We need a rubber crawler track undercarriage in the 4 t gross class, sold bare to firms that build drill rigs, dumpers and spray machines. They bolt their host on top and pipe in oil. It has to carry 3,000 kg of host and weigh no more than 1.4 t itself. We expect 100 a year. Keep it inside 2.7 m long, 1.9 m wide and 1.0 m high, with at least 160 mm of clearance between the tracks and under 45 kPa on the ground. It works in mud and rubble and wades 350 mm, so the travel drives and oil ports must stay above that. It must climb 25 degrees, steer there with one track doing all the pulling, spin on the spot, and reach 2.5 km/h.

The host gives 35 to 55 L/min a side at 220 bar, 270 at most, through G1/2 lines with a G1/4 drain. If its stop button cuts the oil, the machine must hold on that slope. The host's feet take M12 bolts. The front four are 764 mm apart across and 116 lengthways. The rear four are 408 across and 105 lengthways, centred 588 further back and 35 mm higher. Its belly hangs 40 mm below the front feet in a middle strip 200 wide, from the front end back to the rear feet. Behind the host we want a flat deck, at least 900 x 300, that carries one person of 100 kg.

The belts must be a stock size that owners can buy anywhere. One person must be able to take up slack in the field, and a stone caught in a belt mustn't break anything. We have welding, plate and tube cutting, folding, machining, grinding and painting. Foundries, forges, moulders, heat treaters, gear cutters, spring makers and hydraulics dealers are all within reach.

## Design

## What the host and the ground ask

I carry 1,140 kg for the undercarriage, an estimate for this class. With 3,000 kg on top the gross is 4,140 kg, or 40.6 kN.

- Slope: 40.6 x sin 25° = 17.2 kN, plus a tenth of the load for rolling, 3.7 kN. That is 20.9 kN, on one belt when steering.
- Spin on the spot, friction 0.7: 0.7 x 40.6 x 1.73 / 4 = 12.3 kN m. Over a gauge of 1.4 m that is 8.8 kN a belt, so the slope governs.
- A roller on a stone: half the gross, 20 kN.

## Getting the drives out of the water

| Choice | Taken | Set aside, and why |
|---|---|---|
| Belt path | Triangle, sprocket raised at the rear | Flat oval: with the same sprocket at ground level the axis is 281 mm up and the hub's flange, radius 150, hangs at 131. Wading needs the axis at 500 or more |
| Belt | 300 x 84 x 58 links | 250 wide: needs 1.80 m on the ground for 45 kPa, and a longer track drags more in turns |
| Drive | 44 mL piston motor, two planetary stages | Direct motor: 44 x 36.9 = 1.6 L a turn, and its brake must hold the full sprocket torque |
| Slack | Grease ram | Screw: an exposed thread in the mud |
| Middle frame | Ladder of closed tubes | Flat deck plate: little stiffness in twist |

The drive's axis lies at 585 mm, so the hub flange clears the ground by 435. The price is wrap: the belt covers 81 degrees of an 18-tooth sprocket, about four teeth.

The upper run is 1.47 m long. At 252 N/m it sags 30 mm under 2.3 kN (252 x 1.47² / (8 x 0.03)), so it needs no top roller.

## A ladder with a low middle

Each side frame has two walls of 10 mm plate, 190 mm apart inside. Tubes of 110 x 110 x 6 join the two frames, with the underside at 180 mm and the top at 290. The host's belly needs the middle free down to 250, so two cross members drop to 60 mm high there, with their tops at 240. The notch in the front one is 244 wide.

At stall one belt pushes with 24.5 kN. If three cross members share it, each sees 24.5 / 3 x 0.327 = 2.7 kN m in plan at the long tubes. That is about 54 MPa in the low tube, and gussets move the peak away from the weld. Standing, the host's 14.7 kN a side acts 318 to 496 mm inside the belts, which bends the three by 14.7 x 0.407 = 6.0 kN m together. A third of that, doubled for rubble, is 4 kN m, or 118 MPa in the low tube. If the host leans wholly on its front feet and the middle tube takes it alone, 14.7 x 0.318 = 4.7 kN m gives 138 MPa standing and 275 over rubble, against a yield of 355.

The deck is 1,004 x 382, of 6 mm sheet, between the belts. Its folded lip alone, 58 x 6, carries a person at mid-span: 981 x 1,004 / 4 / 3,364 = 73 MPa.

The belts pass 48 mm beside the deck's front corners, near enough to catch a foot. So the 8 mm ribs at the deck's ends rise as guards, from the rear tube's front edge back past the belt. Behind that edge the belt reaches 434 mm above the deck, and the guards 456. Someone who leans on the top with 500 N bends them with 500 x 450 / 2,987 = 75 MPa. They stand 1,004 apart, no closer than the motors.

## Wheels round the belt's horns

Rollers (160 mm) and rear idlers (230 mm) straddle the horns and run on the lands. The front idler runs between the horns. It sits between yoke arms 127 apart, where twin treads that start 46 from the middle would keep less than 10 mm of width.

Five rollers a side stand 268 apart, 3.2 links, so they meet the belt's cores one after another. A sixth at the next place forward would run into the front idler, so the belt spans 448 mm there.

Of the wheels on fixed axles, the rear idler is loaded hardest. At stall both its strands pull with 24.5 kN, together 41 kN forwards and upwards. Its two bushes, 40 x 30, see 41,300 / 2,400 = 17 MPa. The shaft's 32 mm stub sees 20,650 x 31.8 / 3,217 = 204 MPa.

Fixed axles sit in saddles open at the bottom. The saddles take load and pull; bolts, and a keeper at the rear idler's inner end, hold the axle up in them. Wheels therefore come out downwards.

## A nose that gives way to stones

In reverse both strands pull the front idler back: 39 kN at rated torque, 48 at stall. The spring must not move in ordinary work, so it is trapped at 42 kN: 557 N/mm x (440 - 365). With hot-rolled steel's shear modulus of 78,500 MPa it is only 40, so the spring maker must guarantee the 42. At stall it gives 11 of its 25 mm. On the stop it holds 56 kN, and its 28 mm wire sees 8 x 55,700 x 112 / (π x 28³) = 724 MPa, or about 1,000 at the coil's inside. That calls for hot-coiled, hardened, shot-peened and preset 52CrMoV4.

The idler's 32 mm shaft ends, held 40.8 further out in the yoke's arms, see 27,850 x 40.8 / 3,217 = 353 MPa. Neither this nor the rear stub's 204 counts the sharp shoulder. A 50 mm ram carries the push at 55,700 / 1,963 = 28 MPa. It has 35 mm in hand with a new belt, which takes up 69 mm of belt.

The yoke slides between rails with 3 mm of play and can pitch. The spring cup therefore rocks on a ridge of the yoke plate, so that it doesn't bend the ram's stem. The spring's end coil grips the cup and keeps it centred.

With the belt off, the idler could slide out of the nose onto someone's feet. So a stop of 20 mm plate is bolted across the rails' front ends before each yoke arm, where the idler's travel ends. If someone pumps on to the ram seal's 400 bar, 79 kN, each arm pushes with 39.5 kN, perhaps on its upper edge alone. The nearer M12 screw then pulls 39.5 x 81.5 / 93 = 34.6 kN of the 70 it can bear, and the stop sees 34,600 x 11.5 / 1,867 = 213 MPa.

## Torque at the sprocket

| For each side | Needed | Given |
|---|---|---|
| Sprocket torque | 20.9 kN x 0.241 m = 5,000 N m | 4,800 rated, 5,900 at 270 bar |
| Mount, twelve M14 on 210 | 5,900 N m | 12 x 80 kN x 0.12 x 0.105 m = 12,100 by friction |
| Ring gear, twelve M8 and four dowels on 207 | 5,900 N m | 3,700 by friction; two dowels alone would carry it all at 360 MPa |
| Output carrier, eight M12 and four dowels | 6,100 N m, with the motor's own torque | 2,600 by friction; two dowels alone would carry it all at 465 MPa |

Motor: 22 MPa x 44 mL / 2π = 154 N m. Both stages share one ring gear of 90 teeth, with suns of 12 and 26: 8.5 x 4.46 - 1 = 36.9. At 85% that gives 4,800 N m.

At rated torque each output pin carries 4,950 / (4 x 0.058) = 21 kN, half of it from each mesh. Flank pressure is about 1,270 MPa before load factors, an estimate still to be tested. The sprocket's plane passes through the inboard main bearing, so the belt's pull hardly tilts the hub.

## How the pieces are made at 100 a year

| Pieces | Material | Process, and what it asks |
|---|---|---|
| Side plates, decks, gussets, saddles | S355 | Laser: flat outlines; the rear shelf is then rolled up to its step |
| Drive mount, bulkhead, yoke plate, nose stops | S355 | Plasma, then drilled or milled where they mate |
| Ladder tubes; rails, yoke arms | S355 | Sawn; bright bar gives sliding faces |
| Deck | S235 | Laser, one fold |
| Wheels, sprocket, spindle, housing, spring seat | 42CrMo4 | Sand-cast, machined at seats; treads and teeth hardened |
| Ring gear | 42CrMo4 | Turned and broached, so the drum is parted to let the broach through |
| Gears, planet pins | 16MnCr5 | Turned, gears hobbed; case-hardened, ground |
| Carriers, wheel shafts | 42CrMo4 | Turned and milled; shaft journals hardened and ground |
| Ram, cylinder, cover, collars, spring cup | C45 | Turned |
| Recoil spring | 52CrMoV4 | Hot-coiled |

Bought: belts, motors with brake and counterbalance valve, bearings, bushes, face seals, dowels and screws.

## Hoses, assembly and service

No hose is fitted. The motor ports face inboard, 990 mm apart, and ship capped.

1. Weld the side frames and the ladder, join them in a jig, tap the pads, the bosses and the rails' front ends, paint.
2. Build each wheel on its shaft with bushes, seals and collars, and fill it with oil.
3. Screw in the grease cylinder, then slide in the spring pack, yoke and idler through the nose, and bolt the stops across the rails.
4. Lift the wheels into their saddles, bolt and shim them.
5. Build the drive on its spindle, bolt it to its mount, and lever on the belt with the idler back.

Slack is taken up with a grease gun through a window behind the data plate. One turn back on the valve lets the grease out.

## Against the brief

| Target | Verdict |
|---|---|
| Carries 3,000 kg, 4 t class | Standing met: 138 of 355 MPa in the low tube at 4.14 t gross. Not shown over rubble: with stall it is 275 + 54 = 329, and the welds' fatigue is still to be worked out |
| Up to 1.4 t | Met on estimate: 1,140 kg for the class, but nearer 1,280 by adding up the pieces, under a tenth below the limit. Weigh the first one |
| 2.7 x 1.9 x 1.0 m | Met: 2.44 with the idlers fully out, 1.72 over the hubs' oil plugs, 0.87 |
| Clearance 160 mm | Met, 180 |
| Under 45 kPa | Met as an average only: 39, or 40 at 1,280 kg. It is even only with the host's centre of mass about 260 mm ahead of the front feet's middle; with it over those feet, the rear end already sees about 65 kPa |
| Wade 350 mm | Met, hub at 435, lowest oil port at 556 |
| Work in mud | To be tested: 16 mm stay free between spring and first roller |
| 25 degrees on one belt | Torque met only above the rating: 5,000 of 5,900 N m, or 5,200 at 1,280 kg, for short spells. Grip missed by the sum, and still to be tested: with half the weight on it, the pulling belt presses on the slope with 40.6 x cos 25° / 2 = 18.4 kN and needs friction of at least 17.2 / 18.4 = 0.93, against the 0.7 taken for spinning |
| Spin on the spot | Met by calculation: 8.8 + 2.0 for rolling = 10.8 kN a belt, of 19.9 at rated torque; test on rubble |
| 2.5 km/h | Missed below 47 L/min: at 35 L/min it is only 1.9. Met at 55 L/min: 2.9 |
| Oil supply and ports | Met: 55 L/min turns the motor at 1,250 of its 1,300 rpm, 270 bar is its limit, ports G1/2 and G1/4 |
| Hold with the oil cut | To be tested: 56 N m at each motor's brake |
| Host's feet and belly | Met: M12 as given, 10 mm under the belly |
| Deck | Met in size and strength, with guards between legs and belts. Ahead of the guards a hand can still reach the belts: the host's builder must cover them there, and the assembly instructions, still to be written, must say so |
| Stock belt, slack by one person | Slack met, with a grease gun. The belt is a standard 300 x 84 x 58; ask dealers whether it is in stock everywhere |
| Stones | Missed beyond 56 kN, where the nose is solid. Below that, to be tested: 25 mm of recoil |

A weak spot I accept: only four sprocket teeth pull. One I don't: beyond 56 kN the nose is solid, and the ram's seal reaches its 400 bar at 79 kN.

Next steps, none of them in the model that follows yet. All five hold up its release:

1. Fit the grease cylinder with a relief valve, set between 285 and 400 bar; after a big stone the belt then needs tightening again. A stone that drives the ram back at 100 mm/s pushes out 1,963 x 100 = 196,000 mm³, or 0.2 L, of grease a second. Which valve passes that below 400 bar is to be worked out with its maker, and tried.
2. Ask the buyer for the host's centre of mass, and work out tipping at 25 degrees from it. If it lies over the front feet, all the feet must go 260 mm forward, on a changed ladder.
3. Ask the buyer whether both belts may pull while steering at 25 degrees. That lowers the friction needed towards 17.2 / 36.8 = 0.47, the value for a straight climb; turning takes more, and how much is to be tested.
4. Ask the buyer whether 2.5 km/h may take 47 L/min. A two-speed motor could do it on 35, at a higher price.
5. Draw a fillet at the wheel shafts' shoulders. Work out fatigue there, in the frame's welds, the gears and the recoil spring, and the strength of the notch's 10 mm caps. If the low tubes fail, they need thicker walls.

design.py (build123d, millimetres) builds the pieces and their assembly, and ends with product, the parts list, where each made piece names the folder of its shop programs. Part 1 of 3:

FILE: design.py
"""Triangular rubber-track undercarriage, 4 t gross. x points to the rear, the left track lies at -y."""
import math
from functools import cache

from build123d import *


# Running gear
GAUGE = 1400  # between the belts' centre planes
SIDES = {"left": -1, "right": 1}
PITCH, LINKS, BELT_W = 84, 58, 300  # standard rubber track 300 x 84 x 58
TREAD, CARCASS, LAND = 40, 12, 24  # from the cords: out to the lug tops, out to the carcass, in to the cores and lands
BELT_EDGE, LAND_W = 8, 168
HORN_GAP, HORN_ACROSS, HORN_H, HORN_L = 34, 84, 30, 34
WINDOW_W, WINDOW_L, WINDOW_FLARE, WINDOW_ROOF = 44, 44, 5, 18  # the teeth's pockets in the inner face
CROWN, CROWN_W, CROWN_FOOT, POCKET_L, POCKET_SKIN = 29, 60, 130, 52, 1.5  # the raised middle of the tread, sunk over each tooth
LUG_W, LUG_FLANK, LUG_SKEW = 30, 12, 0.64  # top width along the belt; its flank's run; rearward sweep a mm across
LUG_ROWS = ((28, 72, 5), (76, 128, 20))  # the two blocks of a lug: from, to, run of the outer end
LUG_STAGGER, RIB_PITCH, RIB_DEEP = 21, 10, 0.8
SIPE_W, SIPE_DEEP, FLANK_SIPES, END_SIPES = 3, 1.5, (8, 17), 3  # grooves: two along a lug's rear flank, so far under its top, and a fan down its end
FIRST_WINDOW = 30  # along the top run, from the front idler
SPROCKET_TEETH = 18
PITCH_R = SPROCKET_TEETH * PITCH / (2 * math.pi)
DRIVE_X, DRIVE_Z = 583, 585
FRONT_R, REAR_R, ROLLER_R = 170, 115, 80
FRONT_X, REAR_X = -846, 885
ROLLER_SINK = 1.5  # the rollers press into the rubber lands
FRONT_Z, REAR_Z, ROLLER_Z = (TREAD + LAND + r for r in (FRONT_R, REAR_R, ROLLER_R - ROLLER_SINK))
ROLLERS, ROLLER_PITCH, SECOND_ROLLER = 5, 268, -130  # 3.2 links apart, so that they meet the belt's cores one after another
ROLLER_XS = [SECOND_ROLLER + (k - 1) * ROLLER_PITCH for k in range(ROLLERS)]

# Side frame
INSIDE = 95  # from the belt's centre plane to each side plate
SIDE_T, DECK_T = 10, 8
FRAME_Y = GAUGE / 2 - INSIDE - SIDE_T
NOSE, PEAK = (-890, 338), (265, 558)
NOSE_X, NOSE_TOP, NOSE_LOW, CHIN_X, SKIRT_Z = -918, 305, 170, -850, 105
TAIL_X, TAIL_CUT = 940, 25
SHELF_Z, STEP_ANGLE, STEP_R = 312, 74, 110
SLOPE = math.degrees(math.atan2(PEAK[1] - NOSE[1], PEAK[0] - NOSE[0]))
STEP_FOOT = (PEAK[0] + (PEAK[1] - SHELF_Z) / math.tan(math.radians(STEP_ANGLE)), SHELF_Z)
NOSE_SLOT_W, NOSE_SLOT_L = 140, 323
TAIL_SLOT_W, TAIL_SLOT_L, TAIL_SLOT_R = 96, 45, 20
MOUNT_T, HOOD_T, HOOD_R, HOOD_W = 20, 6, 132, 66
MOUNT_RIB_H, MOUNT_RIB_X, MOUNT_RIB_DOWN = 100, 474, 122
RAIL, RAIL_L, RAIL_X, RAIL_PLAY = 20, 413, -913, 3  # the yoke's play, upright and across; the rails are welded on against a gauge block
NOSE_STOP_L, NOSE_STOP_W, NOSE_STOP_T, NOSE_STOP_EDGE = 123, 28, 20, 9  # across the rails' front ends, where the yoke's travel ends; from its screws to its edge at the side plate
TIE_X, TIE_L, TIE_Z, TIE_SLOT_L, TIE_SLOT_MOUTH, TIE_SLOT_END = -880, 380, 150, 280, 110, 50  # closes the nose under the yoke
BULKHEAD_T, BULKHEAD_Z, BULKHEAD_H = 20, 240, 222
DATA_X, DATA_Z, DATA_L, DATA_H, DATA_T, DATA_SCREWS = -186, 372, 150, 120, 3, 132
ACCESS_L, ACCESS_H = 106, 84  # window behind the data plate
WHEEL_BOLT_HOLE = 17.5
SADDLE_W, SADDLE_T, SADDLE_TOP, SADDLE_LEGS, SADDLE_PLAY, SADDLE_LEAD = 70, 10, 40, 15, 0.5, 3  # a fork inside the plate at each end of a fixed axle
KEEPER_H, KEEPER_SCREW, KEEPER_SCREW_HOLE, KEEPER_SCREW_PITCH = 30, 10, 11, 40

# Ladder
TUBE, LOW_TUBE, TUBE_WALL, TUBE_R = 110, 60, 6, 10
LADDER_Z = 180  # underside
LADDER_TOP = LADDER_Z + TUBE
FRONT_TUBE_X, REAR_TUBE_X, STUB_XS = -538, 885, (-37, 402)
LONG_Y, NOTCH_W, CAP_T = 382, 244, 10
DRAIN = 6  # under each tube: vents it while it is welded, and lets water out
LONG_L = REAR_TUBE_X - FRONT_TUBE_X - TUBE
LONG_IN = LONG_Y - TUBE / 2
STUB_L = FRAME_Y - LONG_Y - TUBE / 2
FRONT_TUBE_L = FRAME_Y - NOTCH_W / 2 - CAP_T
LONG_HOLE_XS = (221, 337)
BOSS_D, BOSS_THREAD_L = 25, 30  # a tapped bar through both walls at each of these holes, welded in and dressed flush
GUSSET_T, LOW_GUSSET_Z, HIGH_GUSSET_Z = 10, 188, 230
LARGE_GUSSET, SMALL_GUSSET, SIDE_GUSSET, GUSSET_TIP = 190, 100, 120, 14
GUSSET_HOLE, GUSSET_HOLE_AT = 10, (35, 35)
NOSE_GUSSET_L, NOSE_GUSSET_W, NOSE_GUSSET_FLAT = 200, 60, 100
STRAP_X, STRAP_W = -73, 190
PAD_X, PAD_Y, PAD_L, PAD_W, PAD_T, PAD_HOLES, PAD_THREAD = 867, 204, 140, 100, 35, 105, 12
PLATFORM_L, PLATFORM_W, PLATFORM_T, PLATFORM_Z, PLATFORM_LIP, PLATFORM_R = 382, 1004, 6, 284, 58, 12
PLATFORM_RIB_FLAT = 120
GUARD_H, GUARD_TOP_L, GUARD_FOOT_L, GUARD_R = 450, 50, 280, 20  # the platform's ribs rise above the ladder as belt guards; lengths from the rear tube's front edge

# Rollers and idlers; z runs along the axle from the belt's centre plane
JOURNAL, STUB_D, RUNNING_FIT, PRESS_FIT = 40, 32, 0.06, 0.05
WHEEL_SHIM_T, WHEEL_SHIM_TAIL = 1, 35  # one more or less takes up the welded frame's width
AXLE_END, WHEEL_BACK = INSIDE - WHEEL_SHIM_T, INSIDE - SADDLE_T - 1
AXLE_FLATS, FLAT_Z = 27, WHEEL_BACK + 0.5
BUSH_OD, BUSH_L, BUSH_FLANGE, BUSH_T, BUSH_FIT, BUSH_GROOVE = 44, 30, 53, 2, 0.06, 1.6
END_PLAY = 0.5
COLLAR_D, COLLAR_T, COLLAR_BOSS = 90, 8, 52
SEAL_ID, SEAL_OD, SEAL_H, LABYRINTH = 54, 76, 10, 1  # each half of a face seal sits in a cup of its own: one in the collar, one in the wheel
SEAL_CUP, SEAL_LEAD = SEAL_H - LABYRINTH / 2, 1
COLLAR_L, COLLAR_RIM = COLLAR_T + 2 * SEAL_H - BUSH_T - END_PLAY / 2, COLLAR_T + SEAL_CUP
TREAD_IN, TREAD_OUT, FLANK_IN, WAIST_R, WAIST_FILLET = 46, WHEEL_BACK - COLLAR_T, 38, 44, 6
AXLE_THREAD, AXLE_THREAD_L, CENTRE_HOLE = 16, 25, 4
OIL_PLUG_D, OIL_PLUG_L, OIL_THREAD_L, OIL_WAY, OIL_WAY_L, OIL_CROSS = 10, 8, 12, 9, 87, 4
IDLER_HUB_R, IDLER_ROOT = 52, 14
RIM_W, RIM_H, WEB_T, WEB_HOLES, WEB_HOLE_D, WEB_HOLE_R = 30, 30, 16, 6, 50, 96

# Tensioner; u runs rearward from the front idler's axle
TENSION_RISE = 62  # leaves 16 for mud between the spring and the first roller
TENSION_Z = FRONT_Z + TENSION_RISE
TENSION_OUT, TENSION_LEFT, RECOIL = 55, 35, 25  # with a new belt; what is left takes up 69 of stretch and wear
ARM_T, ARM_H, ARM_NOSE, ARM_L = 30, 70, 32, 182
ARM_IN = INSIDE - RAIL_PLAY / 2 - ARM_T
YOKE_T, YOKE_R, YOKE_BORE, YOKE_FILLET = 25, 67, 70, 8
RIDGE_W, RIDGE_H, RELIEF_R = 8, 2, 80  # the spring cup rocks on a level ridge, so that the yoke pitches in its rails without bending the ram's stem
YOKE_SCREW, YOKE_SCREW_HOLE, YOKE_SCREW_PITCH, YOKE_THREAD_L = 12, 13.5, 36, 24
SPRING_WIRE, SPRING_OD, SPRING_COILS, SPRING_L, SPRING_FREE = 28, 140, 8, 365, 440  # 42 kN as fitted, 56 on the stop; in reverse the belt pulls 39 at rated torque, 48 at stall
SPRING_PRESET = SPRING_L - RECOIL - 15  # the spring takes its set at this length before it is fitted, and none in service
CUP_FLANGE, CUP_SPIGOT, CUP_D, CUP_BORE, CUP_L, CUP_FLOOR, CUP_PLAY, CUP_LEAD, CUP_GRIP = 10, 12, 80, 56, 90, 15, 4, 3, 20
SEAT_FLOOR, SEAT_BORE, SEAT_FLANGE, SEAT_REACH = 20, 72, 25, 111  # reaches back over the cylinder, which leaves room for a long spring
SEAT_FILLET = 2  # at both ends of its thin sleeve
SEAT_END = SEAT_REACH + SEAT_FLANGE
RAM_D, RAM_L, STOP_D, STEM_D, STEM_HOLE, STEM_OUT, STEM_THREAD_L = 50, 150, 40, 24, 30, 44, 50
STEM_WASHER_T = 4
CYLINDER_D, CYLINDER_HEAD_L, CYLINDER_TUBE_D, CYLINDER_BASE, CYLINDER_SPIGOT, RAM_SHOWS = 75, 42, 70, 36, 25, 5
CYLINDER_SCREW, CYLINDER_SCREW_HOLE, CYLINDER_SCREW_R, CYLINDER_THREAD_L = 10, 11, 26, 18
ROD_SEAL_OD, ROD_SEAL_H, ROD_SEAL_GROOVE, ROD_SEAL_AT, ROD_SEAL_LIP = 60, 7, 8, 12, 0.4
VALVE_TILT, VALVE_SEAT, VALVE_SPOT, VALVE_D, VALVE_THREAD_L, VALVE_RELIEF, VALVE_RELIEF_D = 38, 34, 28, 16, 14, 3, 13.8
VALVE_HEX, VALVE_H, GREASE_WAY, BLEED_WAY, NIPPLE_D, NIPPLE_THREAD_L = 22, 24, 5, 2, 10, 8
CUP_U = ARM_L + YOKE_T
SPSEAT_U = CUP_U + CUP_FLANGE
SEAT_U = SPSEAT_U + SPRING_L
RAM_U = SEAT_U - SEAT_REACH
FLOOR_U = CUP_U + CUP_L - CUP_FLOOR
NUT_U = FLOOR_U - STEM_WASHER_T
CYLINDER_DEEP = RAM_L - RAM_SHOWS
CYLINDER_L = CYLINDER_DEEP + CYLINDER_BASE
BULKHEAD_U = RAM_U + RAM_L + TENSION_OUT + CYLINDER_BASE

# Travel drive; z runs outward from the belt's centre plane
MODULE, PRESSURE_ANGLE, SHIFT, BACKLASH = 2, 20, 0.3, 0.12
RING_TEETH, INPUT_SUN, OUTPUT_SUN, INPUT_PLANETS, OUTPUT_PLANETS = 90, 12, 26, 3, 4
INPUT_PLANET, OUTPUT_PLANET = (RING_TEETH - INPUT_SUN) // 2, (RING_TEETH - OUTPUT_SUN) // 2
INPUT_ORBIT, OUTPUT_ORBIT = MODULE * (INPUT_SUN + INPUT_PLANET) / 2, MODULE * (OUTPUT_SUN + OUTPUT_PLANET) / 2
RATIO = (1 + RING_TEETH / INPUT_SUN) * (1 + RING_TEETH / OUTPUT_SUN) - 1
RING_TIP_R, RING_ROOT_R = 88, MODULE * (RING_TEETH / 2 + 1.25 - SHIFT)
DRIVE_BOLTS, DRIVE_BOLT, DRIVE_BOLT_HOLE, MOUNT_PCD, SPROCKET_PCD = 12, 14, 15.5, 210, 272
MOUNT_PILOT, SPROCKET_PILOT, PILOT_PLAY = 180, 230, 0.25
SPROCKET_T, SPROCKET_WEB, SPROCKET_TIP_R, SPROCKET_RIM_R, SPROCKET_SEAT, SPROCKET_TIP = 28, 16, 258, 188, 36, 20
SPROCKET_WAIST = 34  # a tooth's width at the cords; it leaves the belt's cores room to roll in and out
CLAMP_HOLES, CLAMP_HOLE, CLAMP_HOLE_R = 6, 7, 167
MOUNT_FACE, SPINDLE_BACK, SPINDLE_FLANGE_R, SPINDLE_FLANGE_T = -44, -66, 119, 21
FLANGE_FACE = MOUNT_FACE + SPINDLE_FLANGE_T
FACE_SEAL_ID, FACE_SEAL_OD, FACE_SEAL_H, FACE_SEAL_Z = 154, 186, 11, FLANGE_FACE + LABYRINTH / 2  # one half sits in a cup of the spindle, the other in one of the housing
BEARING_ID, BEARING_OD, BEARING_W, BEARING_Z, BEARING_GAP, BEARING_SHOULDER = 140, 175, 18, -9, 6, 5
BEARING_FIT, SPINDLE_FIT = 0.05, 0.02  # outer rings that turn sit this tight; the inner rings, which the preload must shift, lighter
BEARING_SEAT, BEARING_TOP = BEARING_OD - BEARING_FIT, BEARING_Z + 2 * BEARING_W + BEARING_GAP
NEEDLE_FIT, RACEWAY_FIT = 0.02, 0.01  # the needle bearings' seats are N6, their raceways h6
SHIM_T, THRUST_WASHER_D, OUTPUT_W, INPUT_W, GEAR_PLAY = 1, 54, 42, 22, 0.4
SPINDLE_FACE, SPINDLE_FLOOR, SPINDLE_WAY = BEARING_TOP + SHIM_T, 12, 40
# Each carrier is a cage in one piece, and holds its pins at both ends: bottom, the floor and the roof of its windows, top
OUTPUT_Z, CARRIER_HUB_Z, CARRIER_Z, INPUT_Z = 48, 93.5, 103.5, 110.5
OUTPUT_CAGE = (SPINDLE_FACE, OUTPUT_Z, OUTPUT_Z + OUTPUT_W + 2 * SHIM_T + GEAR_PLAY, 102)
INPUT_CAGE = (CARRIER_Z, INPUT_Z, INPUT_Z + INPUT_W + 2 * SHIM_T + GEAR_PLAY, 141)
OUTPUT_PIN, INPUT_PIN = (36, 35, 30), (21, 20, 16)  # foot, raceway, stub
OUTPUT_WINDOW, INPUT_WINDOW, WINDOW_R = (80, 26), (94, 15), 9  # width, and how near to the axis it ends
OUTPUT_CARRIER_R, OUTPUT_CARRIER_BORE, CARRIER_R, CARRIER_BORE, CARRIER_HUB_D, CARRIER_SPLINE_L = 85, 76, 75, 62, 72, 12
CARRIER_SCREW, CARRIER_SCREW_HOLE, CARRIER_SCREW_R, CARRIER_SCREW_ANGLE = 12, 13.5, 46, 30  # one on each side of each pin
CARRIER_CLAMP_HOLE, CARRIER_CLAMP_R = 8, 76
CARRIER_DOWEL, RING_DOWEL, DOWEL_L, DOWELS, DOWEL_FIT = 12, 10, 24, 4, 0.01  # m6 in H7
DOWEL_HOLE_L = DOWEL_L / 2 + 0.5
CARRIER_DOWEL_HOLE, RING_DOWEL_HOLE = CARRIER_DOWEL + 0.03, RING_DOWEL + 0.04  # the dowels are tight in spindle and housing; output carrier and ring gear slide over them
CARRIER_DOWEL_POSITION, RING_DOWEL_POSITION = 0.02, 0.03  # the zone for each hole's axis, in both pieces of the joint
SUN_Z, SUN_TOP, SUN_CLIP_Z, SPLINE_D, SUN_END_D, SUN_BORE = OUTPUT_Z + 0.3, 111, CARRIER_HUB_Z + CARRIER_SPLINE_L, 53, 48, 26
INPUT_SUN_Z = INPUT_Z + SHIM_T + GEAR_PLAY / 2
QUILL_SPLINE, SPLINE_TEETH, SPLINE_MODULE, SPLINE_SHIFT, SPLINE_PLAY = 25, 18, 1.25, 0.8, 0.05  # involute spline JIS D 2001 25 x 18 x 1.25, 20 degrees, on the motor's shaft and on the quill
MOTOR_SHOULDER, MOTOR_SHAFT_END, QUILL_END, QUILL_SPLINE_L, QUILL_D = 0, 22, 23, 24, 19
SLEEVE_D, SLEEVE_Z, SLEEVE_L = 35, MOTOR_SHOULDER + 0.5, 47
HUB_FLANGE_R, DRUM_R, DRUM_END, RING_TOP = 150, 114, 143, 134
RING_Z = 39  # the drum is parted here, so that a broach can pass through its ring gear
RING_SOCKET, SPIGOT_L, SPIGOT_PLAY = 190, 8, 0.1  # at both ends of the ring gear, for the housing and the cover
COVER_T, COVER_INSIDE, COVER_RECESS_R = 14, 143, 84
COVER_SCREWS, COVER_SCREW, COVER_SCREW_HOLE, COVER_PCD, COVER_COUNTERBORE, COVER_THREAD_L = 12, 8, 9, 207, 14, 23
PLUG_PLACES, PLUG_D, PLUG_SPOT, PLUG_SINK = ((78, 0), (40, 90), (78, 180)), 12, 19, 3  # fill, level, drain: radius, angle
PLUG_CLOCK = 110
O_RING_ID, O_RING_CORD, O_RING_GROOVE = 185, 3, 4
MOTOR_O_RING_ID, MOTOR_O_RING_Z = 111, -12
THRUST_PAD_D, THRUST_PAD_SINK = 16, 7
MOTOR_PILOT, MOTOR_FLANGE_R, MOTOR_FLANGE_T, MOTOR_PCD, MOTOR_SCREW, MOTOR_THREAD_L = 116, 88, 16, 150, 10, 18
MOTOR_NOSE, MOTOR_BACK, MOTOR_R, MOTOR_ROOM_R, BRAKE_R, MOTOR_WALL_Z = -2, -150, 64, 48, 57, -22
BLOCK_T, BLOCK_L, BLOCK_W, PORT_PITCH = 55, 140, 72, 60
MOTOR_PLATE_X, MOTOR_PLATE_W, MOTOR_PLATE_H, MOTOR_PLATE_T = 57, 22, 44, 1
MOTOR_SHAFT_D, BARREL_R, BARREL_Z, BARREL_L = 30, 45, -144, 62
PISTONS, PISTON_D, PISTON_L, PISTON_PCD, SWASH_ANGLE, SWASH_Z = 9, 18, 62, 63, 17, -56
BRAKE_Z, BRAKE_DISC_T, BRAKE_PISTON_L = -100, 3, 26
STROKE = PISTON_PCD * math.tan(math.radians(SWASH_ANGLE))  # 44 mL a turn

PLATE, MILD, ALLOY, CASE, CARBON = "structural steel S355", "mild steel S235", "alloy steel 42CrMo4", "case-hardening steel 16MnCr5", "steel C45"
FREE_CUTTING, SPRING_STEEL, BRONZE, ALUMINIUM = "free-cutting steel 11SMnPb30", "spring steel", "phosphor bronze", "aluminium 5052-H32"
CIRCLIPS = {48: (45.5, 1.75, 1.85, 6.7, 5)}  # DIN 471: groove, ring, slot, lug, back
HEXAGONS = {14: (21, 12.8), 16: (24, 10), 24: (36, 21.5)}  # across flats, height
UP = (Align.CENTER, Align.CENTER, Align.MIN)
DOWN = (Align.CENTER, Align.CENTER, Align.MAX)


def polar(radius, angle, centre=(0, 0)):
    return (centre[0] + radius * math.cos(math.radians(angle)), centre[1] + radius * math.sin(math.radians(angle)))


def half_section(points):
    """Half the section of a round piece, from (radius, z) corners."""
    with BuildSketch(Plane.XZ) as section:
        Polygon(*points, align=None)
    return section.sketch


def ring_section(bore, outside, bottom, top):
    return half_section([(bore / 2, bottom), (outside / 2, bottom), (outside / 2, top), (bore / 2, top)])


def both_ends(points):
    """A contour that starts at the middle plane, continued to the other end."""
    return [(r, -z) for r, z in reversed(points)] + list(points)


def drill_section(d, mouth, deep):
    """A drilled hole with its point; a negative depth goes down from the mouth."""
    return half_section([(0, mouth), (d / 2, mouth), (d / 2, mouth + deep), (0, mouth + deep + math.copysign(0.3 * d, deep))])


# ================================================================ Belt

@cache
def belt_path():
    """The cord line, from the front idler's top: (straight length, heading, wheel centre, radius, wrap) to and round each wheel."""
    wheels = [((FRONT_X, FRONT_Z), FRONT_R + LAND), ((DRIVE_X, DRIVE_Z), PITCH_R), ((REAR_X, REAR_Z), REAR_R + LAND)]
    runs = []
    for (a, ra), (b, rb) in zip(wheels, wheels[1:] + wheels[:1]):
        span = math.dist(a, b)
        runs.append((math.sqrt(span**2 - (rb - ra) ** 2), math.degrees(math.atan2(b[1] - a[1], b[0] - a[0]) + math.asin((rb - ra) / span)), b, rb))
    return [(*run, (run[1] - following[1]) % 360) for run, following in zip(runs, runs[1:] + runs[:1])]


def belt_length():
    return sum(length + radius * math.radians(wrap) for length, _, _, radius, wrap in belt_path())


def belt_point(along, out=0):
    along %= belt_length()
    for length, heading, centre, radius, wrap in belt_path():
        if along <= length:
            return polar(along - length, heading, polar(radius + out, heading + 90, centre))
        along -= length
        if along <= radius * math.radians(wrap) + 1e-6:
            return polar(radius + out, heading + 90 - math.degrees(along / radius), centre)
        along -= radius * math.radians(wrap)


def on_belt(along, out, reach):
    """A place on the belt whose x axis lies on the chord that reaches so far each way."""
    (x0, z0), (x1, z1) = belt_point(along - reach, out), belt_point(along + reach, out)
    return Plane(((x0 + x1) / 2, 0, (z0 + z1) / 2), x_dir=(x1 - x0, 0, z1 - z0), z_dir=(z0 - z1, 0, x1 - x0)).location


def sprocket_angle():
    """The angle of a tooth that stands in a window of the belt."""
    length, heading, *_ = belt_path()[0]
    link = belt_length() / LINKS
    return heading + 90 - math.degrees(((FIRST_WINDOW - length) % link + link) / PITCH_R)


def taper(top, bottom, z_top, z_bottom):
    """A trapezium in the side view."""
    with BuildSketch(Plane.XZ) as outline:
        Polygon((-bottom / 2, z_bottom), (bottom / 2, z_bottom), (top / 2, z_top), (-top / 2, z_top), align=None)
    return outline.sketch


def lug_flanks(height):
    """A lug in the side view, with the grooves in its rear flank."""
    with BuildSketch(Plane.XZ) as outline:
        def rear(down):
            return LUG_W / 2 + LUG_FLANK * (down + 1) / (height + 2)
        grooves = [(rear(at + step) - sunk, -at - step) for at in FLANK_SIPES for step, sunk in ((-SIPE_W / 2, 0), (0, SIPE_DEEP), (SIPE_W / 2, 0))]
        Polygon((-rear(height + 1), -height - 1), (rear(height + 1), -height - 1), *grooves[::-1], (rear(-1), 1), (-rear(-1), 1), align=None)
    return outline.sketch


def end_sipe(top, foot, way):
    """A groove down a lug's end, which runs out at its foot."""
    with BuildPart() as sipe:
        with BuildSketch(Plane.XY.offset(0.5)), Locations(top):
            Polygon(*[(x, way * y) for x, y in ((0, -SIPE_DEEP), (SIPE_W / 2, SIPE_DEEP / 2), (-SIPE_W / 2, SIPE_DEEP / 2))][::way], align=None)
        run = Vector(foot) - Vector(*top, 0.5)
        extrude(amount=run.length, dir=run.normalized())
    return sipe.part


def lug_block(start, end, end_run, way):
    """One ribbed block of a chevron lug; its top is z = 0 and its root lies in the carcass."""
    height, middle = TREAD - CARCASS + 6, (start + end) / 2
    with BuildPart() as block:
        with BuildSketch(Plane.YZ):
            Polygon(*[(way * y, z) for y, z in ((start - 6, -height), (end + end_run, -height), (end, 0), (start, 0))][::way], align=None)
            with Locations((way * middle, 0)), GridLocations(RIB_PITCH, 0, (end - start) // RIB_PITCH, 1):
                Polygon((0, -RIB_DEEP), (0.42 * RIB_PITCH, 0), (-0.42 * RIB_PITCH, 0), align=None, mode=Mode.SUBTRACT)
        extrude(amount=PITCH, both=True)
        extrude(Pos(0, way * middle, 0) * lug_flanks(height), amount=PITCH, dir=Vector(LUG_SKEW, way, 0).normalized(), both=True, mode=Mode.INTERSECT)
        if end == LUG_ROWS[-1][1]:
            for k in range(END_SIPES):
                share, foot = (k + 1) / (END_SIPES + 1) - 0.5, end + end_run + 2 * SIPE_DEEP
                add(end_sipe(((end - middle) * LUG_SKEW + share * LUG_W, way * end), ((foot - middle) * LUG_SKEW + share * (LUG_W + 2 * LUG_FLANK), way * foot, -height), way), mode=Mode.SUBTRACT)
    return block.part


def horn_pair():
    with BuildPart() as horns:
        with BuildSketch(Plane.YZ):
            Polygon((HORN_GAP / 2 + 6, -HORN_H), (HORN_ACROSS / 2 - 8, -HORN_H), (HORN_ACROSS / 2, 2), (HORN_GAP / 2, 2), align=None)
            mirror(about=Plane.YZ)
        extrude(amount=HORN_L, both=True)
        extrude(taper(HORN_L, HORN_L - 10, 3, -HORN_H - 1), amount=HORN_ACROSS, both=True, mode=Mode.INTERSECT)
    return horns.part


def belt_window():
    with BuildPart() as window:
        extrude(taper(WINDOW_L, WINDOW_L + 2 * WINDOW_FLARE, WINDOW_ROOF, -LAND - 4), amount=WINDOW_W / 2, both=True)
    return window.part


def tread_pocket():
    with BuildPart() as pocket:
        extrude(taper(POCKET_L, POCKET_L - 4, CROWN + 2, WINDOW_ROOF + POCKET_SKIN), amount=WINDOW_W / 2 - 1, both=True)
    return pocket.part


def make_track():
    windows = [FIRST_WINDOW + k * belt_length() / LINKS for k in range(LINKS)]
    section = [(LAND_W / 2, -LAND), (LAND_W / 2 + 12, 6 - LAND), (BELT_W / 2 - 4, -BELT_EDGE - 3), (BELT_W / 2, 1 - BELT_EDGE), (BELT_W / 2, CARCASS), (CROWN_FOOT / 2, CARCASS), (CROWN_W / 2, CROWN)]
    section = [(-y, n) for y, n in reversed(section)] + section
    with BuildPart() as track:
        with BuildLine(Plane.XZ) as cords:
            for length, heading, centre, radius, wrap in belt_path():
                meets = polar(radius, heading + 90, centre)
                Line(polar(-length, heading, meets), meets)
                CenterArc(centre, radius, heading + 90, -wrap)
        start, heading = belt_point(0), belt_path()[0][1]
        with BuildSketch(Plane((start[0], 0, start[1]), x_dir=(0, 1, 0), z_dir=(polar(1, heading)[0], 0, polar(1, heading)[1]))):
            Polygon(*section, align=None)
        sweep(path=cords.wire())
        with Locations(*[on_belt(at, 0, 1) for at in windows]):
            add([belt_window(), tread_pocket()], mode=Mode.SUBTRACT)
        horns = horn_pair()
        features = [on_belt(at + PITCH / 2, -LAND, 1) * horns for at in windows]
        for way in (-1, 1):
            for start, end, end_run in LUG_ROWS:
                block, swept = lug_block(start, end, end_run, way), ((start + end) / 2 - LUG_ROWS[0][0]) * LUG_SKEW
                jog = 3 * (start == LUG_ROWS[0][0])
                features += [on_belt(at - way * LUG_STAGGER + swept + jog, TREAD, LUG_W * 0.8) * block for at in windows]
        add(features)
    return track.part


# ================================================================ Side frame: plates are drawn in the side view

def step_points(inset=0):
    """The step down to the shelf: its top, and the start, middle and end of its curve."""
    centre = (STEP_FOOT[0] + STEP_R * math.tan(math.radians(STEP_ANGLE / 2)), SHELF_Z + STEP_R)
    return [polar(inset, 270 - STEP_ANGLE, PEAK)] + [polar(STEP_R + inset, 270 - STEP_ANGLE * part, centre) for part in (1, 0.5, 0)]


def side_outline():
    _, start, middle, end = step_points()
    with BuildSketch() as outline:
        with BuildLine():
            Polyline(end, (TAIL_X, SHELF_Z), (TAIL_X, SKIRT_Z + TAIL_CUT), (TAIL_X - TAIL_CUT, SKIRT_Z), (CHIN_X, SKIRT_Z), (NOSE_X, NOSE_LOW), (NOSE_X, NOSE_TOP), NOSE, PEAK, start)
            ThreePointArc(start, middle, end)
        make_face()
        with Locations(*[(x, ROLLER_Z) for x in ROLLER_XS]):
            Circle(WHEEL_BOLT_HOLE / 2, mode=Mode.SUBTRACT)
    return outline.sketch


DATA_PLACE = Location((DATA_X, DATA_Z, 0), (0, 0, SLOPE))


def data_screws():
    return [polar(way * DATA_SCREWS / 2, SLOPE, (DATA_X, DATA_Z)) for way in (-1, 1)]


def make_outer_plate():
    with BuildPart() as plate:
        with BuildSketch():
            add(side_outline())
            with Locations((REAR_X, REAR_Z)):
                Circle(WHEEL_BOLT_HOLE / 2, mode=Mode.SUBTRACT)
            with Locations(DATA_PLACE):
                RectangleRounded(ACCESS_L, ACCESS_H, 15, mode=Mode.SUBTRACT)
            with Locations(*data_screws()):
                Circle(3, mode=Mode.SUBTRACT)  # M6
        extrude(amount=SIDE_T)
    return plate.part


KEEPER_Z = REAR_Z - (STUB_D + PRESS_FIT + KEEPER_H) / 2


def keeper_screws():
    return [(REAR_X + way * KEEPER_SCREW_PITCH / 2, KEEPER_Z) for way in (-1, 1)]


def make_inner_plate():
    with BuildPart() as plate:
        with BuildSketch():
            add(side_outline())
            with Locations(*keeper_screws()):  # the rear tube leaves no room for an axle bolt: a keeper shuts this saddle
                Circle(KEEPER_SCREW_HOLE / 2, mode=Mode.SUBTRACT)
        extrude(amount=SIDE_T)
    return plate.part


def make_saddle():
    """About the axle: its crown bears the load, and its legs take the belt's pull and keep the axle from turning."""
    slot = (AXLE_FLATS + SADDLE_PLAY) / 2
    crown = (STUB_D + PRESS_FIT) / 2
    corner = math.sqrt(crown**2 - slot**2)
    with BuildPart() as saddle:
        with BuildSketch():
            with BuildLine():
                half = [(slot, corner), (slot, SADDLE_LEAD - SADDLE_LEGS), (slot + SADDLE_LEAD, -SADDLE_LEGS), (SADDLE_W / 2, -SADDLE_LEGS), (SADDLE_W / 2, SADDLE_TOP)]
                Polyline(*half, *[(-x, y) for x, y in reversed(half)])
                ThreePointArc((-slot, corner), (0, crown), (slot, corner))
            make_face()
        extrude(amount=SADDLE_T)
    return saddle.part


def make_axle_keeper():
    with BuildPart() as keeper:
        Box(SADDLE_W, KEEPER_H, SADDLE_T, align=UP)
        with GridLocations(KEEPER_SCREW_PITCH, 0, 2, 1):
            Hole(KEEPER_SCREW / 2)  # M10
    return keeper.part


def make_nose_tie():
    """Its prongs stiffen the side plates beside the front idler."""
    with BuildPart() as tie:
        with BuildSketch() as outline:
            Rectangle(TIE_L, 2 * INSIDE, align=(Align.MIN, Align.CENTER))
            Polygon((0, -TIE_SLOT_MOUTH / 2), (TIE_SLOT_L, -TIE_SLOT_END / 2), (TIE_SLOT_L, TIE_SLOT_END / 2), (0, TIE_SLOT_MOUTH / 2), align=None, mode=Mode.SUBTRACT)
            fillet(outline.vertices().filter_by_position(Axis.X, TIE_SLOT_L - 1, TIE_SLOT_L + 1), 20)
        extrude(amount=DECK_T)
    return tie.part


def make_top_plate():
    with BuildPart() as plate:
        with BuildSketch():
            Rectangle(math.dist(NOSE, PEAK) - DECK_T, 2 * INSIDE, align=(Align.MIN, Align.CENTER))
            RectangleRounded(2 * NOSE_SLOT_L, NOSE_SLOT_W, 10, mode=Mode.SUBTRACT)
        extrude(amount=DECK_T)
    return plate.part


def make_shelf():
    face, back = step_points(), step_points(DECK_T)
    with BuildPart() as shelf:
        with BuildSketch(Plane.XZ):
            with BuildLine():
                Polyline(face[1], face[0], back[0], back[1])
                ThreePointArc(*back[1:])
                Polyline(back[3], (TAIL_X, SHELF_Z - DECK_T), (TAIL_X, SHELF_Z), face[3])
                ThreePointArc(*face[1:])
            make_face()
        extrude(amount=INSIDE, both=True)
        with BuildSketch(Plane.XY.offset(SHELF_Z)), Locations((TAIL_X, 0)):
            RectangleRounded(2 * TAIL_SLOT_L, TAIL_SLOT_W, TAIL_SLOT_R)  # the belt's horns pass here
        extrude(amount=-DECK_T, mode=Mode.SUBTRACT)
    return shelf.part


def from_drive(point):
    return (point[0] - DRIVE_X, point[1] - DRIVE_Z)


HOOD_FOOT = from_drive(PEAK)
HOOD_SLOPE = math.degrees(math.atan2(-HOOD_FOOT[1], -HOOD_FOOT[0]) + math.asin(HOOD_R / math.hypot(*HOOD_FOOT)))


def hood_points(outset=0):
    """The hood's line about the drive's axis: its front foot, the start, middle and end of its curve, and its rear foot."""
    curve = [polar(HOOD_R + outset, (HOOD_SLOPE + 90) * part) for part in (1, 0.5, 0)]
    return [polar(outset, HOOD_SLOPE + 90, HOOD_FOOT), *curve, (HOOD_R + outset, SHELF_Z - DRIVE_Z)]


def make_drive_mount():
    hood, step = hood_points(), [from_drive(point) for point in step_points()]
    with BuildPart() as mount:
        with BuildSketch():
            with BuildLine():
                Polyline(hood[1], step[0], step[1])
                ThreePointArc(*step[1:])
                Polyline(step[3], hood[4], hood[3])
                ThreePointArc(*hood[1:4])
            make_face()
            Circle(MOUNT_PILOT / 2, mode=Mode.SUBTRACT)  # travel drive flange: pilot 180, 12 x M14 on 210
            with PolarLocations(MOUNT_PCD / 2, DRIVE_BOLTS):
                Circle(DRIVE_BOLT_HOLE / 2, mode=Mode.SUBTRACT)
        extrude(amount=MOUNT_T)
    return mount.part


def make_motor_hood():
    inner, outer = hood_points(), hood_points(HOOD_T)
    with BuildPart() as hood:
        with BuildSketch():
            with BuildLine():
                Polyline(inner[1], inner[0], outer[0], outer[1])
                ThreePointArc(*outer[1:4])
                Polyline(outer[3], outer[4], inner[4], inner[3])
                ThreePointArc(*inner[1:4])
            make_face()
        extrude(amount=HOOD_W)
    return hood.part


def gusset_outline(length, width, tip):
    with BuildSketch() as outline:
        Polygon((0, 0), (length, 0), (length, tip), (tip, width), (0, width), align=None)
    return outline.sketch


def make_mount_rib():
    with BuildPart() as rib:
        extrude(gusset_outline(INSIDE + SIDE_T + MOUNT_FACE - MOUNT_T, MOUNT_RIB_H, DECK_T), amount=DECK_T / 2, both=True)
    return rib.part


def make_guide_rail():
    with BuildPart() as rail:
        Box(RAIL_L, RAIL, RAIL, align=(Align.MIN, Align.CENTER, Align.CENTER))
        with Locations(Location((0, 0, 0), (0, -90, 0))):
            add(tapped_hole(YOKE_SCREW, 1.75, YOKE_THREAD_L), mode=Mode.SUBTRACT)  # M12, for the nose stop
    return rail.part


def make_nose_stop():
    """Keeps the yoke in the nose when the belt is off. It lies on the rails' ends at z = 0, and y points to the belt's middle."""
    with BuildPart() as stop:
        with Locations((0, NOSE_STOP_W / 2 - NOSE_STOP_EDGE, 0)):
            Box(NOSE_STOP_L, NOSE_STOP_W, NOSE_STOP_T, align=UP)
        with GridLocations(ARM_H + RAIL_PLAY + RAIL, 0, 2, 1):
            Hole(YOKE_SCREW_HOLE / 2)
    return stop.part


def cylinder_screws():
    return [polar(CYLINDER_SCREW_R, VALVE_TILT + turn) for turn in (90, 270)]


def make_bulkhead():
    with BuildPart() as bulkhead:
        with BuildSketch():
            with Locations((0, BULKHEAD_Z - TENSION_Z)):
                Rectangle(2 * INSIDE, BULKHEAD_H, align=(Align.CENTER, Align.MIN))
            Circle(CYLINDER_SPIGOT / 2, mode=Mode.SUBTRACT)
            with Locations(*cylinder_screws()):
                Circle(CYLINDER_SCREW_HOLE / 2, mode=Mode.SUBTRACT)
        extrude(amount=BULKHEAD_T / 2, both=True)
    return bulkhead.part


def make_data_plate():
    with BuildPart() as plate:
        with BuildSketch():
            RectangleRounded(DATA_L, DATA_H, 3)
            with GridLocations(DATA_SCREWS, 0, 2, 1):
                Circle(3.3, mode=Mode.SUBTRACT)
        extrude(amount=DATA_T)
    return plate.part


# ================================================================ Ladder: tubes lie along x about their middle

def tube_section(height):
    with BuildSketch(Plane.YZ) as section:
        RectangleRounded(TUBE, height, TUBE_R)
        RectangleRounded(TUBE - 2 * TUBE_WALL, height - 2 * TUBE_WALL, TUBE_R - TUBE_WALL, mode=Mode.SUBTRACT)
    return section.sketch


def tube(length, height=TUBE):
    with BuildPart() as length_of_tube:
        extrude(tube_section(height), amount=length / 2, both=True)
        with Locations((0, 0, -height / 2)):
            Cylinder(DRAIN / 2, TUBE_WALL, align=UP, mode=Mode.SUBTRACT)
    return length_of_tube.part


LONG_X = (FRONT_TUBE_X + REAR_TUBE_X) / 2


def make_long_tube():
    with BuildPart() as long_tube:
        add(tube(LONG_L))
        with Locations(*[(x - LONG_X, 0) for x in LONG_HOLE_XS]):
            Hole(BOSS_D / 2)
    return long_tube.part


def make_tube_boss():
    with BuildPart() as boss:
        Cylinder(BOSS_D / 2, TUBE, align=DOWN)
        add(tapped_hole(PAD_THREAD, 1.75, BOSS_THREAD_L), mode=Mode.SUBTRACT)  # M12, for the host
    return boss.part


def make_front_tube():
    return tube(FRONT_TUBE_L)


def make_rear_tube():
    return tube(2 * FRAME_Y)


def make_stub_tube():
    return tube(STUB_L)


def make_middle_tube():
    return tube(2 * LONG_IN, LOW_TUBE)


def make_notch_tube():
    return tube(NOTCH_W, LOW_TUBE)


def make_notch_cap():
    with BuildPart() as cap:
        with BuildSketch():
            RectangleRounded(TUBE, TUBE, TUBE_R)
        extrude(amount=CAP_T / 2, both=True)
    return cap.part


def make_large_gusset():
    with BuildPart() as gusset:
        extrude(gusset_outline(LARGE_GUSSET, LARGE_GUSSET, GUSSET_TIP), amount=GUSSET_T / 2, both=True)
    return gusset.part


def make_small_gusset():
    with BuildPart() as gusset:
        extrude(gusset_outline(SMALL_GUSSET, SMALL_GUSSET, GUSSET_TIP), amount=GUSSET_T / 2, both=True)
        with Locations(GUSSET_HOLE_AT):
            Hole(GUSSET_HOLE / 2)
    return gusset.part


def make_side_gusset():
    with BuildPart() as gusset:
        extrude(gusset_outline(SIDE_GUSSET, SIDE_GUSSET, GUSSET_T / 2), amount=GUSSET_T / 2, both=True)
    return gusset.part


def make_nose_gusset():
    with BuildPart() as gusset:
        with BuildSketch():
            Polygon((0, 0), (NOSE_GUSSET_L, 0), (NOSE_GUSSET_L, GUSSET_T / 2), (NOSE_GUSSET_FLAT, NOSE_GUSSET_W), (0, NOSE_GUSSET_W), align=None)
        extrude(amount=GUSSET_T / 2, both=True)
    return gusset.part


def make_strap():
    with BuildPart() as strap:
        Box(STRAP_W, 2 * LONG_IN, GUSSET_T)
    return strap.part


def make_mounting_pad():
    with BuildPart() as pad:
        Box(PAD_L, PAD_W, PAD_T)
        with GridLocations(PAD_HOLES, 0, 2, 1):
            Hole(PAD_THREAD / 2)
    return pad.part


def make_platform():
    with BuildPart() as platform:
        with BuildSketch(Plane.XZ) as section:
            inner = PLATFORM_L - PLATFORM_T
            Polygon((0, 0), (0, -PLATFORM_T), (inner, -PLATFORM_T), (inner, -PLATFORM_LIP), (PLATFORM_L, -PLATFORM_LIP), (PLATFORM_L, 0), align=None)
            fillet(section.vertices().sort_by_distance((PLATFORM_L, 0))[0], PLATFORM_R + PLATFORM_T)
            fillet(section.vertices().sort_by_distance((inner, -PLATFORM_T))[0], PLATFORM_R)
        extrude(amount=PLATFORM_W / 2, both=True)
    return platform.part


def make_platform_rib():
    tip = PLATFORM_L + 3
    with BuildPart() as rib:
        with BuildSketch() as outline:
            guard_top = TUBE + GUARD_H
            Polygon((0, 0), (PLATFORM_RIB_FLAT, 0), (tip, PLATFORM_Z - PLATFORM_LIP - LADDER_Z), (tip, TUBE), (GUARD_FOOT_L - TUBE, TUBE), (GUARD_TOP_L - TUBE, guard_top), (-TUBE, guard_top), (-TUBE, TUBE), (0, TUBE), align=None)
            fillet(outline.vertices().filter_by_position(Axis.Y, guard_top - 1, guard_top + 1), GUARD_R)
        extrude(amount=DECK_T / 2, both=True)
    return rib.part


# ================================================================ Rollers and idlers

def wheel_bore(back):
    """From the bush seat out through the seal's cup and the recess round the collar; back is where the collar's outer face lies."""
    face, floor, recess = back - COLLAR_T, back - COLLAR_T - 2 * SEAL_H, COLLAR_D / 2 + LABYRINTH
    mouth = floor + SEAL_CUP
    return [(BUSH_OD / 2, floor - 1), (BUSH_OD / 2 + 1, floor), (SEAL_OD / 2, floor), (SEAL_OD / 2, mouth - SEAL_LEAD), (SEAL_OD / 2 + SEAL_LEAD, mouth), (recess, mouth), (recess, face - 1), (recess + 1, face)]


def twin_outside(radius):
    return [(WAIST_R, FLANK_IN), (radius, TREAD_IN), (radius, TREAD_OUT - 3), (radius - 3, TREAD_OUT)]


def twin_wheel(radius):
    with BuildPart() as wheel:
        revolve(half_section(both_ends(twin_outside(radius)) + both_ends(wheel_bore(WHEEL_BACK))[::-1]), Axis.Z)
        fillet(wheel.edges().filter_by(GeomType.CIRCLE).filter_by_position(Axis.Z, -FLANK_IN, FLANK_IN), WAIST_FILLET)
        with Locations(Plane.YZ.offset(WAIST_R)):
            Cylinder(OIL_PLUG_D / 2, OIL_THREAD_L, align=DOWN, mode=Mode.SUBTRACT)  # oil filler, M10 x 1
            Cylinder(OIL_PLUG_D / 2 - 0.5, WAIST_R, align=DOWN, mode=Mode.SUBTRACT)
    return wheel.part


def make_roller():
    return twin_wheel(ROLLER_R)


def make_rear_idler():
    return twin_wheel(REAR_R)


IDLER_FACE = ARM_IN - COLLAR_T
FRONT_SHAFT_END, REAR_SHAFT_END = ARM_IN + ARM_T - 1, INSIDE - 0.5
OIL_CROSS_Z = FRONT_SHAFT_END - OIL_WAY_L  # opens between the bushes


def idler_outside():
    return [(FRONT_R, RIM_W / 2 - 3), (FRONT_R - 3, RIM_W / 2), (FRONT_R - RIM_H, RIM_W / 2), (FRONT_R - RIM_H - 10, WEB_T / 2), (IDLER_HUB_R + IDLER_ROOT, WEB_T / 2),
            (IDLER_HUB_R, WEB_T / 2 + IDLER_ROOT), (IDLER_HUB_R, IDLER_FACE - 1), (IDLER_HUB_R - 1, IDLER_FACE)]


def make_front_idler():
    with BuildPart() as idler:
        revolve(half_section(both_ends(idler_outside()) + both_ends(wheel_bore(ARM_IN))[::-1]), Axis.Z)
        with PolarLocations(WEB_HOLE_R, WEB_HOLES, start_angle=180 / WEB_HOLES):
            Hole(WEB_HOLE_D / 2)
    return idler.part


def axle_outside(back, end):
    shoulder, journal, stub = back - COLLAR_L, (JOURNAL - RUNNING_FIT) / 2, (STUB_D + PRESS_FIT) / 2
    return [(journal, shoulder - 1), (journal - 1, shoulder), (stub, shoulder), (stub, end - 1), (stub - 1, end)]


def axle_section(back, inner_end, outer_end):
    return half_section([(0, -inner_end), *[(r, -z) for r, z in reversed(axle_outside(back, inner_end))], *axle_outside(back, outer_end), (0, outer_end)])


def centre_hole(end):
    return half_section([(0, -end), (CENTRE_HOLE * math.tan(math.radians(30)), -end), (0, CENTRE_HOLE - end)])


def axle_flats():
    """What is milled off both ends of an axle that sits in saddles."""
    with BuildPart() as waste:
        with Locations(*[(x * (AXLE_FLATS + STUB_D) / 2, 0, z * (FLAT_Z + SADDLE_T)) for x in (-1, 1) for z in (-1, 1)]):
            Box(STUB_D, STUB_D, 2 * SADDLE_T)
    return waste.part


def make_roller_shaft():
    with BuildPart() as shaft:
        revolve(axle_section(WHEEL_BACK, AXLE_END, AXLE_END), Axis.Z)
        add(axle_flats(), mode=Mode.SUBTRACT)
        with Locations((0, 0, AXLE_END), Location((0, 0, -AXLE_END), (180, 0, 0))):
            add(tapped_hole(AXLE_THREAD, 2, AXLE_THREAD_L), mode=Mode.SUBTRACT)
    return shaft.part


def make_rear_shaft():
    with BuildPart() as shaft:
        revolve(axle_section(WHEEL_BACK, REAR_SHAFT_END, AXLE_END), Axis.Z)
        add(axle_flats(), mode=Mode.SUBTRACT)
        revolve(centre_hole(REAR_SHAFT_END), Axis.Z, mode=Mode.SUBTRACT)
        with Locations((0, 0, AXLE_END)):
            add(tapped_hole(AXLE_THREAD, 2, AXLE_THREAD_L), mode=Mode.SUBTRACT)
    return shaft.part


def make_front_shaft():
    with BuildPart() as shaft:
        revolve(axle_section(ARM_IN, FRONT_SHAFT_END, FRONT_SHAFT_END), Axis.Z)
        revolve(centre_hole(FRONT_SHAFT_END), Axis.Z, mode=Mode.SUBTRACT)
        with Locations((0, 0, FRONT_SHAFT_END)):
            add(tapped_hole(OIL_PLUG_D, 1, OIL_THREAD_L), mode=Mode.SUBTRACT)  # oil filler, M10 x 1
        revolve(drill_section(OIL_WAY, FRONT_SHAFT_END, -OIL_WAY_L), Axis.Z, mode=Mode.SUBTRACT)
        with Locations(Plane.YZ.shift_origin((0, 0, OIL_CROSS_Z))):
            Cylinder(OIL_CROSS / 2, JOURNAL, align=UP, mode=Mode.SUBTRACT)
    return shaft.part


def collar_outside():
    return [(COLLAR_D / 2 - 1, 0), (COLLAR_D / 2, -1), (COLLAR_D / 2, 1 - COLLAR_RIM), (COLLAR_D / 2 - 1, -COLLAR_RIM), (COLLAR_BOSS / 2, -COLLAR_RIM), (COLLAR_BOSS / 2, 1 - COLLAR_L), (COLLAR_BOSS / 2 - 1, -COLLAR_L)]


def seal_cup(boss, outside, floor, mouth):
    """The ring-shaped seat of a face seal's fixed half, with its lead-in."""
    lead = math.copysign(SEAL_LEAD, mouth - floor)
    return half_section([(boss / 2, floor), (outside / 2, floor), (outside / 2, mouth - lead), (outside / 2 + SEAL_LEAD, mouth), (boss / 2, mouth)])

def make_end_collar():
    with BuildPart() as collar:
        revolve(half_section([(STUB_D / 2, 0), *collar_outside(), (STUB_D / 2 + 1, -COLLAR_L), (STUB_D / 2, 1 - COLLAR_L)]), Axis.Z)
        revolve(seal_cup(COLLAR_BOSS, SEAL_OD, -COLLAR_T, -COLLAR_RIM), Axis.Z, mode=Mode.SUBTRACT)
    return collar.part


def make_wheel_shim():
    """A fork that is pushed up into the saddle, round the bolt."""
    with BuildPart() as shim:
        with BuildSketch():
            Circle(STUB_D / 2 - SADDLE_PLAY)
            Rectangle(AXLE_FLATS, STUB_D, mode=Mode.INTERSECT)
            Rectangle(AXLE_FLATS, WHEEL_SHIM_TAIL, align=(Align.CENTER, Align.MAX))
            with Locations((0, WHEEL_BOLT_HOLE / 2)):
                SlotCenterToCenter(WHEEL_BOLT_HOLE, WHEEL_BOLT_HOLE, rotation=90, mode=Mode.SUBTRACT)
        extrude(amount=WHEEL_SHIM_T)
    return shim.part


def make_bush():
    """As sold: pressed into its seat, its bore closes by BUSH_FIT to the journal's nominal size."""
    bore, back = (JOURNAL + BUSH_FIT) / 2, (BUSH_OD + BUSH_FIT) / 2
    with BuildPart() as bush:
        revolve(half_section([(bore, BUSH_T - BUSH_L), (back - 0.4, BUSH_T - BUSH_L), (back, BUSH_T + 1 - BUSH_L), (back, 0), (BUSH_FLANGE / 2, 0), (BUSH_FLANGE / 2, BUSH_T),
                              (bore + 1, BUSH_T), (bore, BUSH_T - 1)]), Axis.Z)
        with Locations((bore, 0, BUSH_T)):  # the oil's way to the flange and the seal
            Box(BUSH_GROOVE, 2 * BUSH_GROOVE, BUSH_L, align=DOWN, mode=Mode.SUBTRACT)
            Box(BUSH_FLANGE - JOURNAL, 2 * BUSH_GROOVE, BUSH_GROOVE / 2, align=DOWN, mode=Mode.SUBTRACT)
    return bush.part


def seal_ring(bore, outside, height, way):
    """Half a face seal of the square-bore kind: an iron ring of L section, whose lapped face is z = 0, and a conical rubber washer that reaches from it into the corner of the cup."""
    # One solid, as fitted: the cup squeezes the rubber, which grips it, seals, and presses the two lapped faces together
    inner, outer = bore / 2, outside / 2
    with BuildPart() as ring:
        section = [(inner, 1), (outer - 5, 0), (outer - 2, 0), (outer - 2, 2.5), (inner + 5.5, 2.5), (outer, height - 3.5), (outer, height - 0.5), (outer - 0.5, height), (outer - 3, height),
                   (inner + 2, 5.5), (inner + 2, height - 2), (inner, height - 2)]
        revolve(half_section([(r, way * z) for r, z in section]), Axis.Z)
    return ring.part


def make_wheel_seal_fixed():
    return seal_ring(SEAL_ID, SEAL_OD + PRESS_FIT, SEAL_H, 1)


def make_wheel_seal_turning():
    return seal_ring(SEAL_ID, SEAL_OD + PRESS_FIT, SEAL_H, -1)


def make_oil_plug():
    with BuildPart() as plug:
        Cylinder(OIL_PLUG_D / 2, OIL_PLUG_L, align=DOWN)
        chamfer(plug.edges().filter_by(GeomType.CIRCLE), 0.6)
        extrude(hexagon(5), amount=-4, mode=Mode.SUBTRACT)
    return plug.part


# ================================================================ Tensioner: round pieces have z to the rear

def make_yoke_arm():
    with BuildPart() as arm:
        with Locations((-ARM_NOSE, 0, 0)):
            Box(ARM_NOSE + ARM_L, ARM_H, ARM_T, align=(Align.MIN, Align.CENTER, Align.CENTER))
        Hole(STUB_D / 2)
        with Locations(Plane.YZ.offset(ARM_L)), GridLocations(YOKE_SCREW_PITCH, 0, 2, 1):
            add(tapped_hole(YOKE_SCREW, 1.75, YOKE_THREAD_L), mode=Mode.SUBTRACT)
    return arm.part


def tapped_hole(d, pitch, deep):
    """A blind tapped hole, down from z = 0."""
    drill = (d - pitch) / 2
    with BuildPart() as hole:
        revolve(half_section([(0, 0), (d / 2, 0), (d / 2, -deep), (drill, -deep), (drill, -deep - 3 * pitch), (0, -deep - 3 * pitch - 0.6 * drill)]), Axis.Z)
    return hole.part


def yoke_screws():
    return [(across * (ARM_IN + ARM_T / 2), up * YOKE_SCREW_PITCH / 2 - TENSION_RISE) for across in (-1, 1) for up in (-1, 1)]


def make_yoke_plate():
    with BuildPart() as plate:
        with BuildSketch() as outline:
            Circle(YOKE_R)
            Rectangle(2 * YOKE_R, TENSION_RISE, align=(Align.CENTER, Align.MAX))
            with Locations((0, -TENSION_RISE)):
                Rectangle(2 * (ARM_IN + ARM_T - 1), ARM_H - 2)
            fillet(outline.vertices().filter_by(lambda v: abs(abs(v.X) - YOKE_R) < 0.1 and v.Y < -1), YOKE_FILLET)
            Circle(YOKE_BORE / 2, mode=Mode.SUBTRACT)
            with Locations(*yoke_screws()):
                Circle(YOKE_SCREW_HOLE / 2, mode=Mode.SUBTRACT)
        extrude(amount=YOKE_T)
        with BuildSketch(Plane.XY.offset(YOKE_T)):
            Circle(RELIEF_R)
            Rectangle(2 * RELIEF_R, RIDGE_W, mode=Mode.SUBTRACT)
        extrude(amount=-RIDGE_H, mode=Mode.SUBTRACT)
    return plate.part


def cup_outside():
    spigot = (YOKE_BORE - CUP_PLAY) / 2
    grip = (SPRING_OD - 2 * SPRING_WIRE + PRESS_FIT) / 2  # the spring's end coil holds the cup here
    return [(spigot - CUP_LEAD, -CUP_SPIGOT), (spigot, CUP_LEAD - CUP_SPIGOT), (spigot, 0), (SPRING_OD / 2, 0), (SPRING_OD / 2, CUP_FLANGE), (grip, CUP_FLANGE), (grip, CUP_FLANGE + CUP_GRIP - CUP_LEAD), (CUP_D / 2, CUP_FLANGE + CUP_GRIP), (CUP_D / 2, CUP_L - 3), (CUP_D / 2 - 3, CUP_L)]


def make_spring_cup():
    with BuildPart() as cup:
        floor = CUP_L - CUP_FLOOR
        revolve(half_section([*cup_outside(), (STEM_HOLE / 2, CUP_L), (STEM_HOLE / 2, floor), (CUP_BORE / 2, floor), (CUP_BORE / 2, -CUP_SPIGOT)]), Axis.Z)
    return cup.part


SEAT_ROOTS = ((CUP_D / 2, SEAT_REACH), (SEAT_BORE / 2, 0))  # where the sleeve meets the flange and the floor


def seat_outside():
    return [(CUP_D / 2 - 3, -SEAT_FLOOR), (CUP_D / 2, 3 - SEAT_FLOOR), (CUP_D / 2, SEAT_REACH), (SPRING_OD / 2, SEAT_REACH), (SPRING_OD / 2, SEAT_END - 2), (SPRING_OD / 2 - 2, SEAT_END)]


def seat_bore():
    return [(SEAT_BORE / 2 + 1, SEAT_END), (SEAT_BORE / 2, SEAT_END - 1), (SEAT_BORE / 2, 0), (STOP_D / 2 + 1, 0), (STOP_D / 2, -1), (STOP_D / 2, -SEAT_FLOOR)]


def make_spring_seat():
    """Its floor bears on the ram's shoulder at z = 0, and its flange carries the spring."""
    with BuildPart() as seat:
        revolve(half_section([*seat_outside(), *seat_bore()]), Axis.Z)
        circles = seat.edges().filter_by(GeomType.CIRCLE)
        fillet([edge for edge in circles for root in SEAT_ROOTS if math.dist(root, (edge.radius, edge.arc_center.Z)) < 0.1], SEAT_FILLET)
    return seat.part


def make_recoil_spring():
    with BuildPart() as spring:
        revolve(ring_section(SPRING_OD - 2 * SPRING_WIRE, SPRING_OD, 0, SPRING_L), Axis.Z)
    return spring.part


STEM_TIP, STOP_Z = FLOOR_U - STEM_OUT - RAM_U, CUP_U + CUP_L + RECOIL - RAM_U


def ram_outside():
    ram, stop = (RAM_D - RUNNING_FIT) / 2, STOP_D / 2 - 0.1
    return [(STEM_D / 2 - 2, STEM_TIP), (STEM_D / 2, STEM_TIP + 2), (STEM_D / 2, STOP_Z), (stop - 1, STOP_Z), (stop, STOP_Z + 1), (stop, 0), (ram, 0), (ram, RAM_L - 4), (ram - 1.5, RAM_L)]
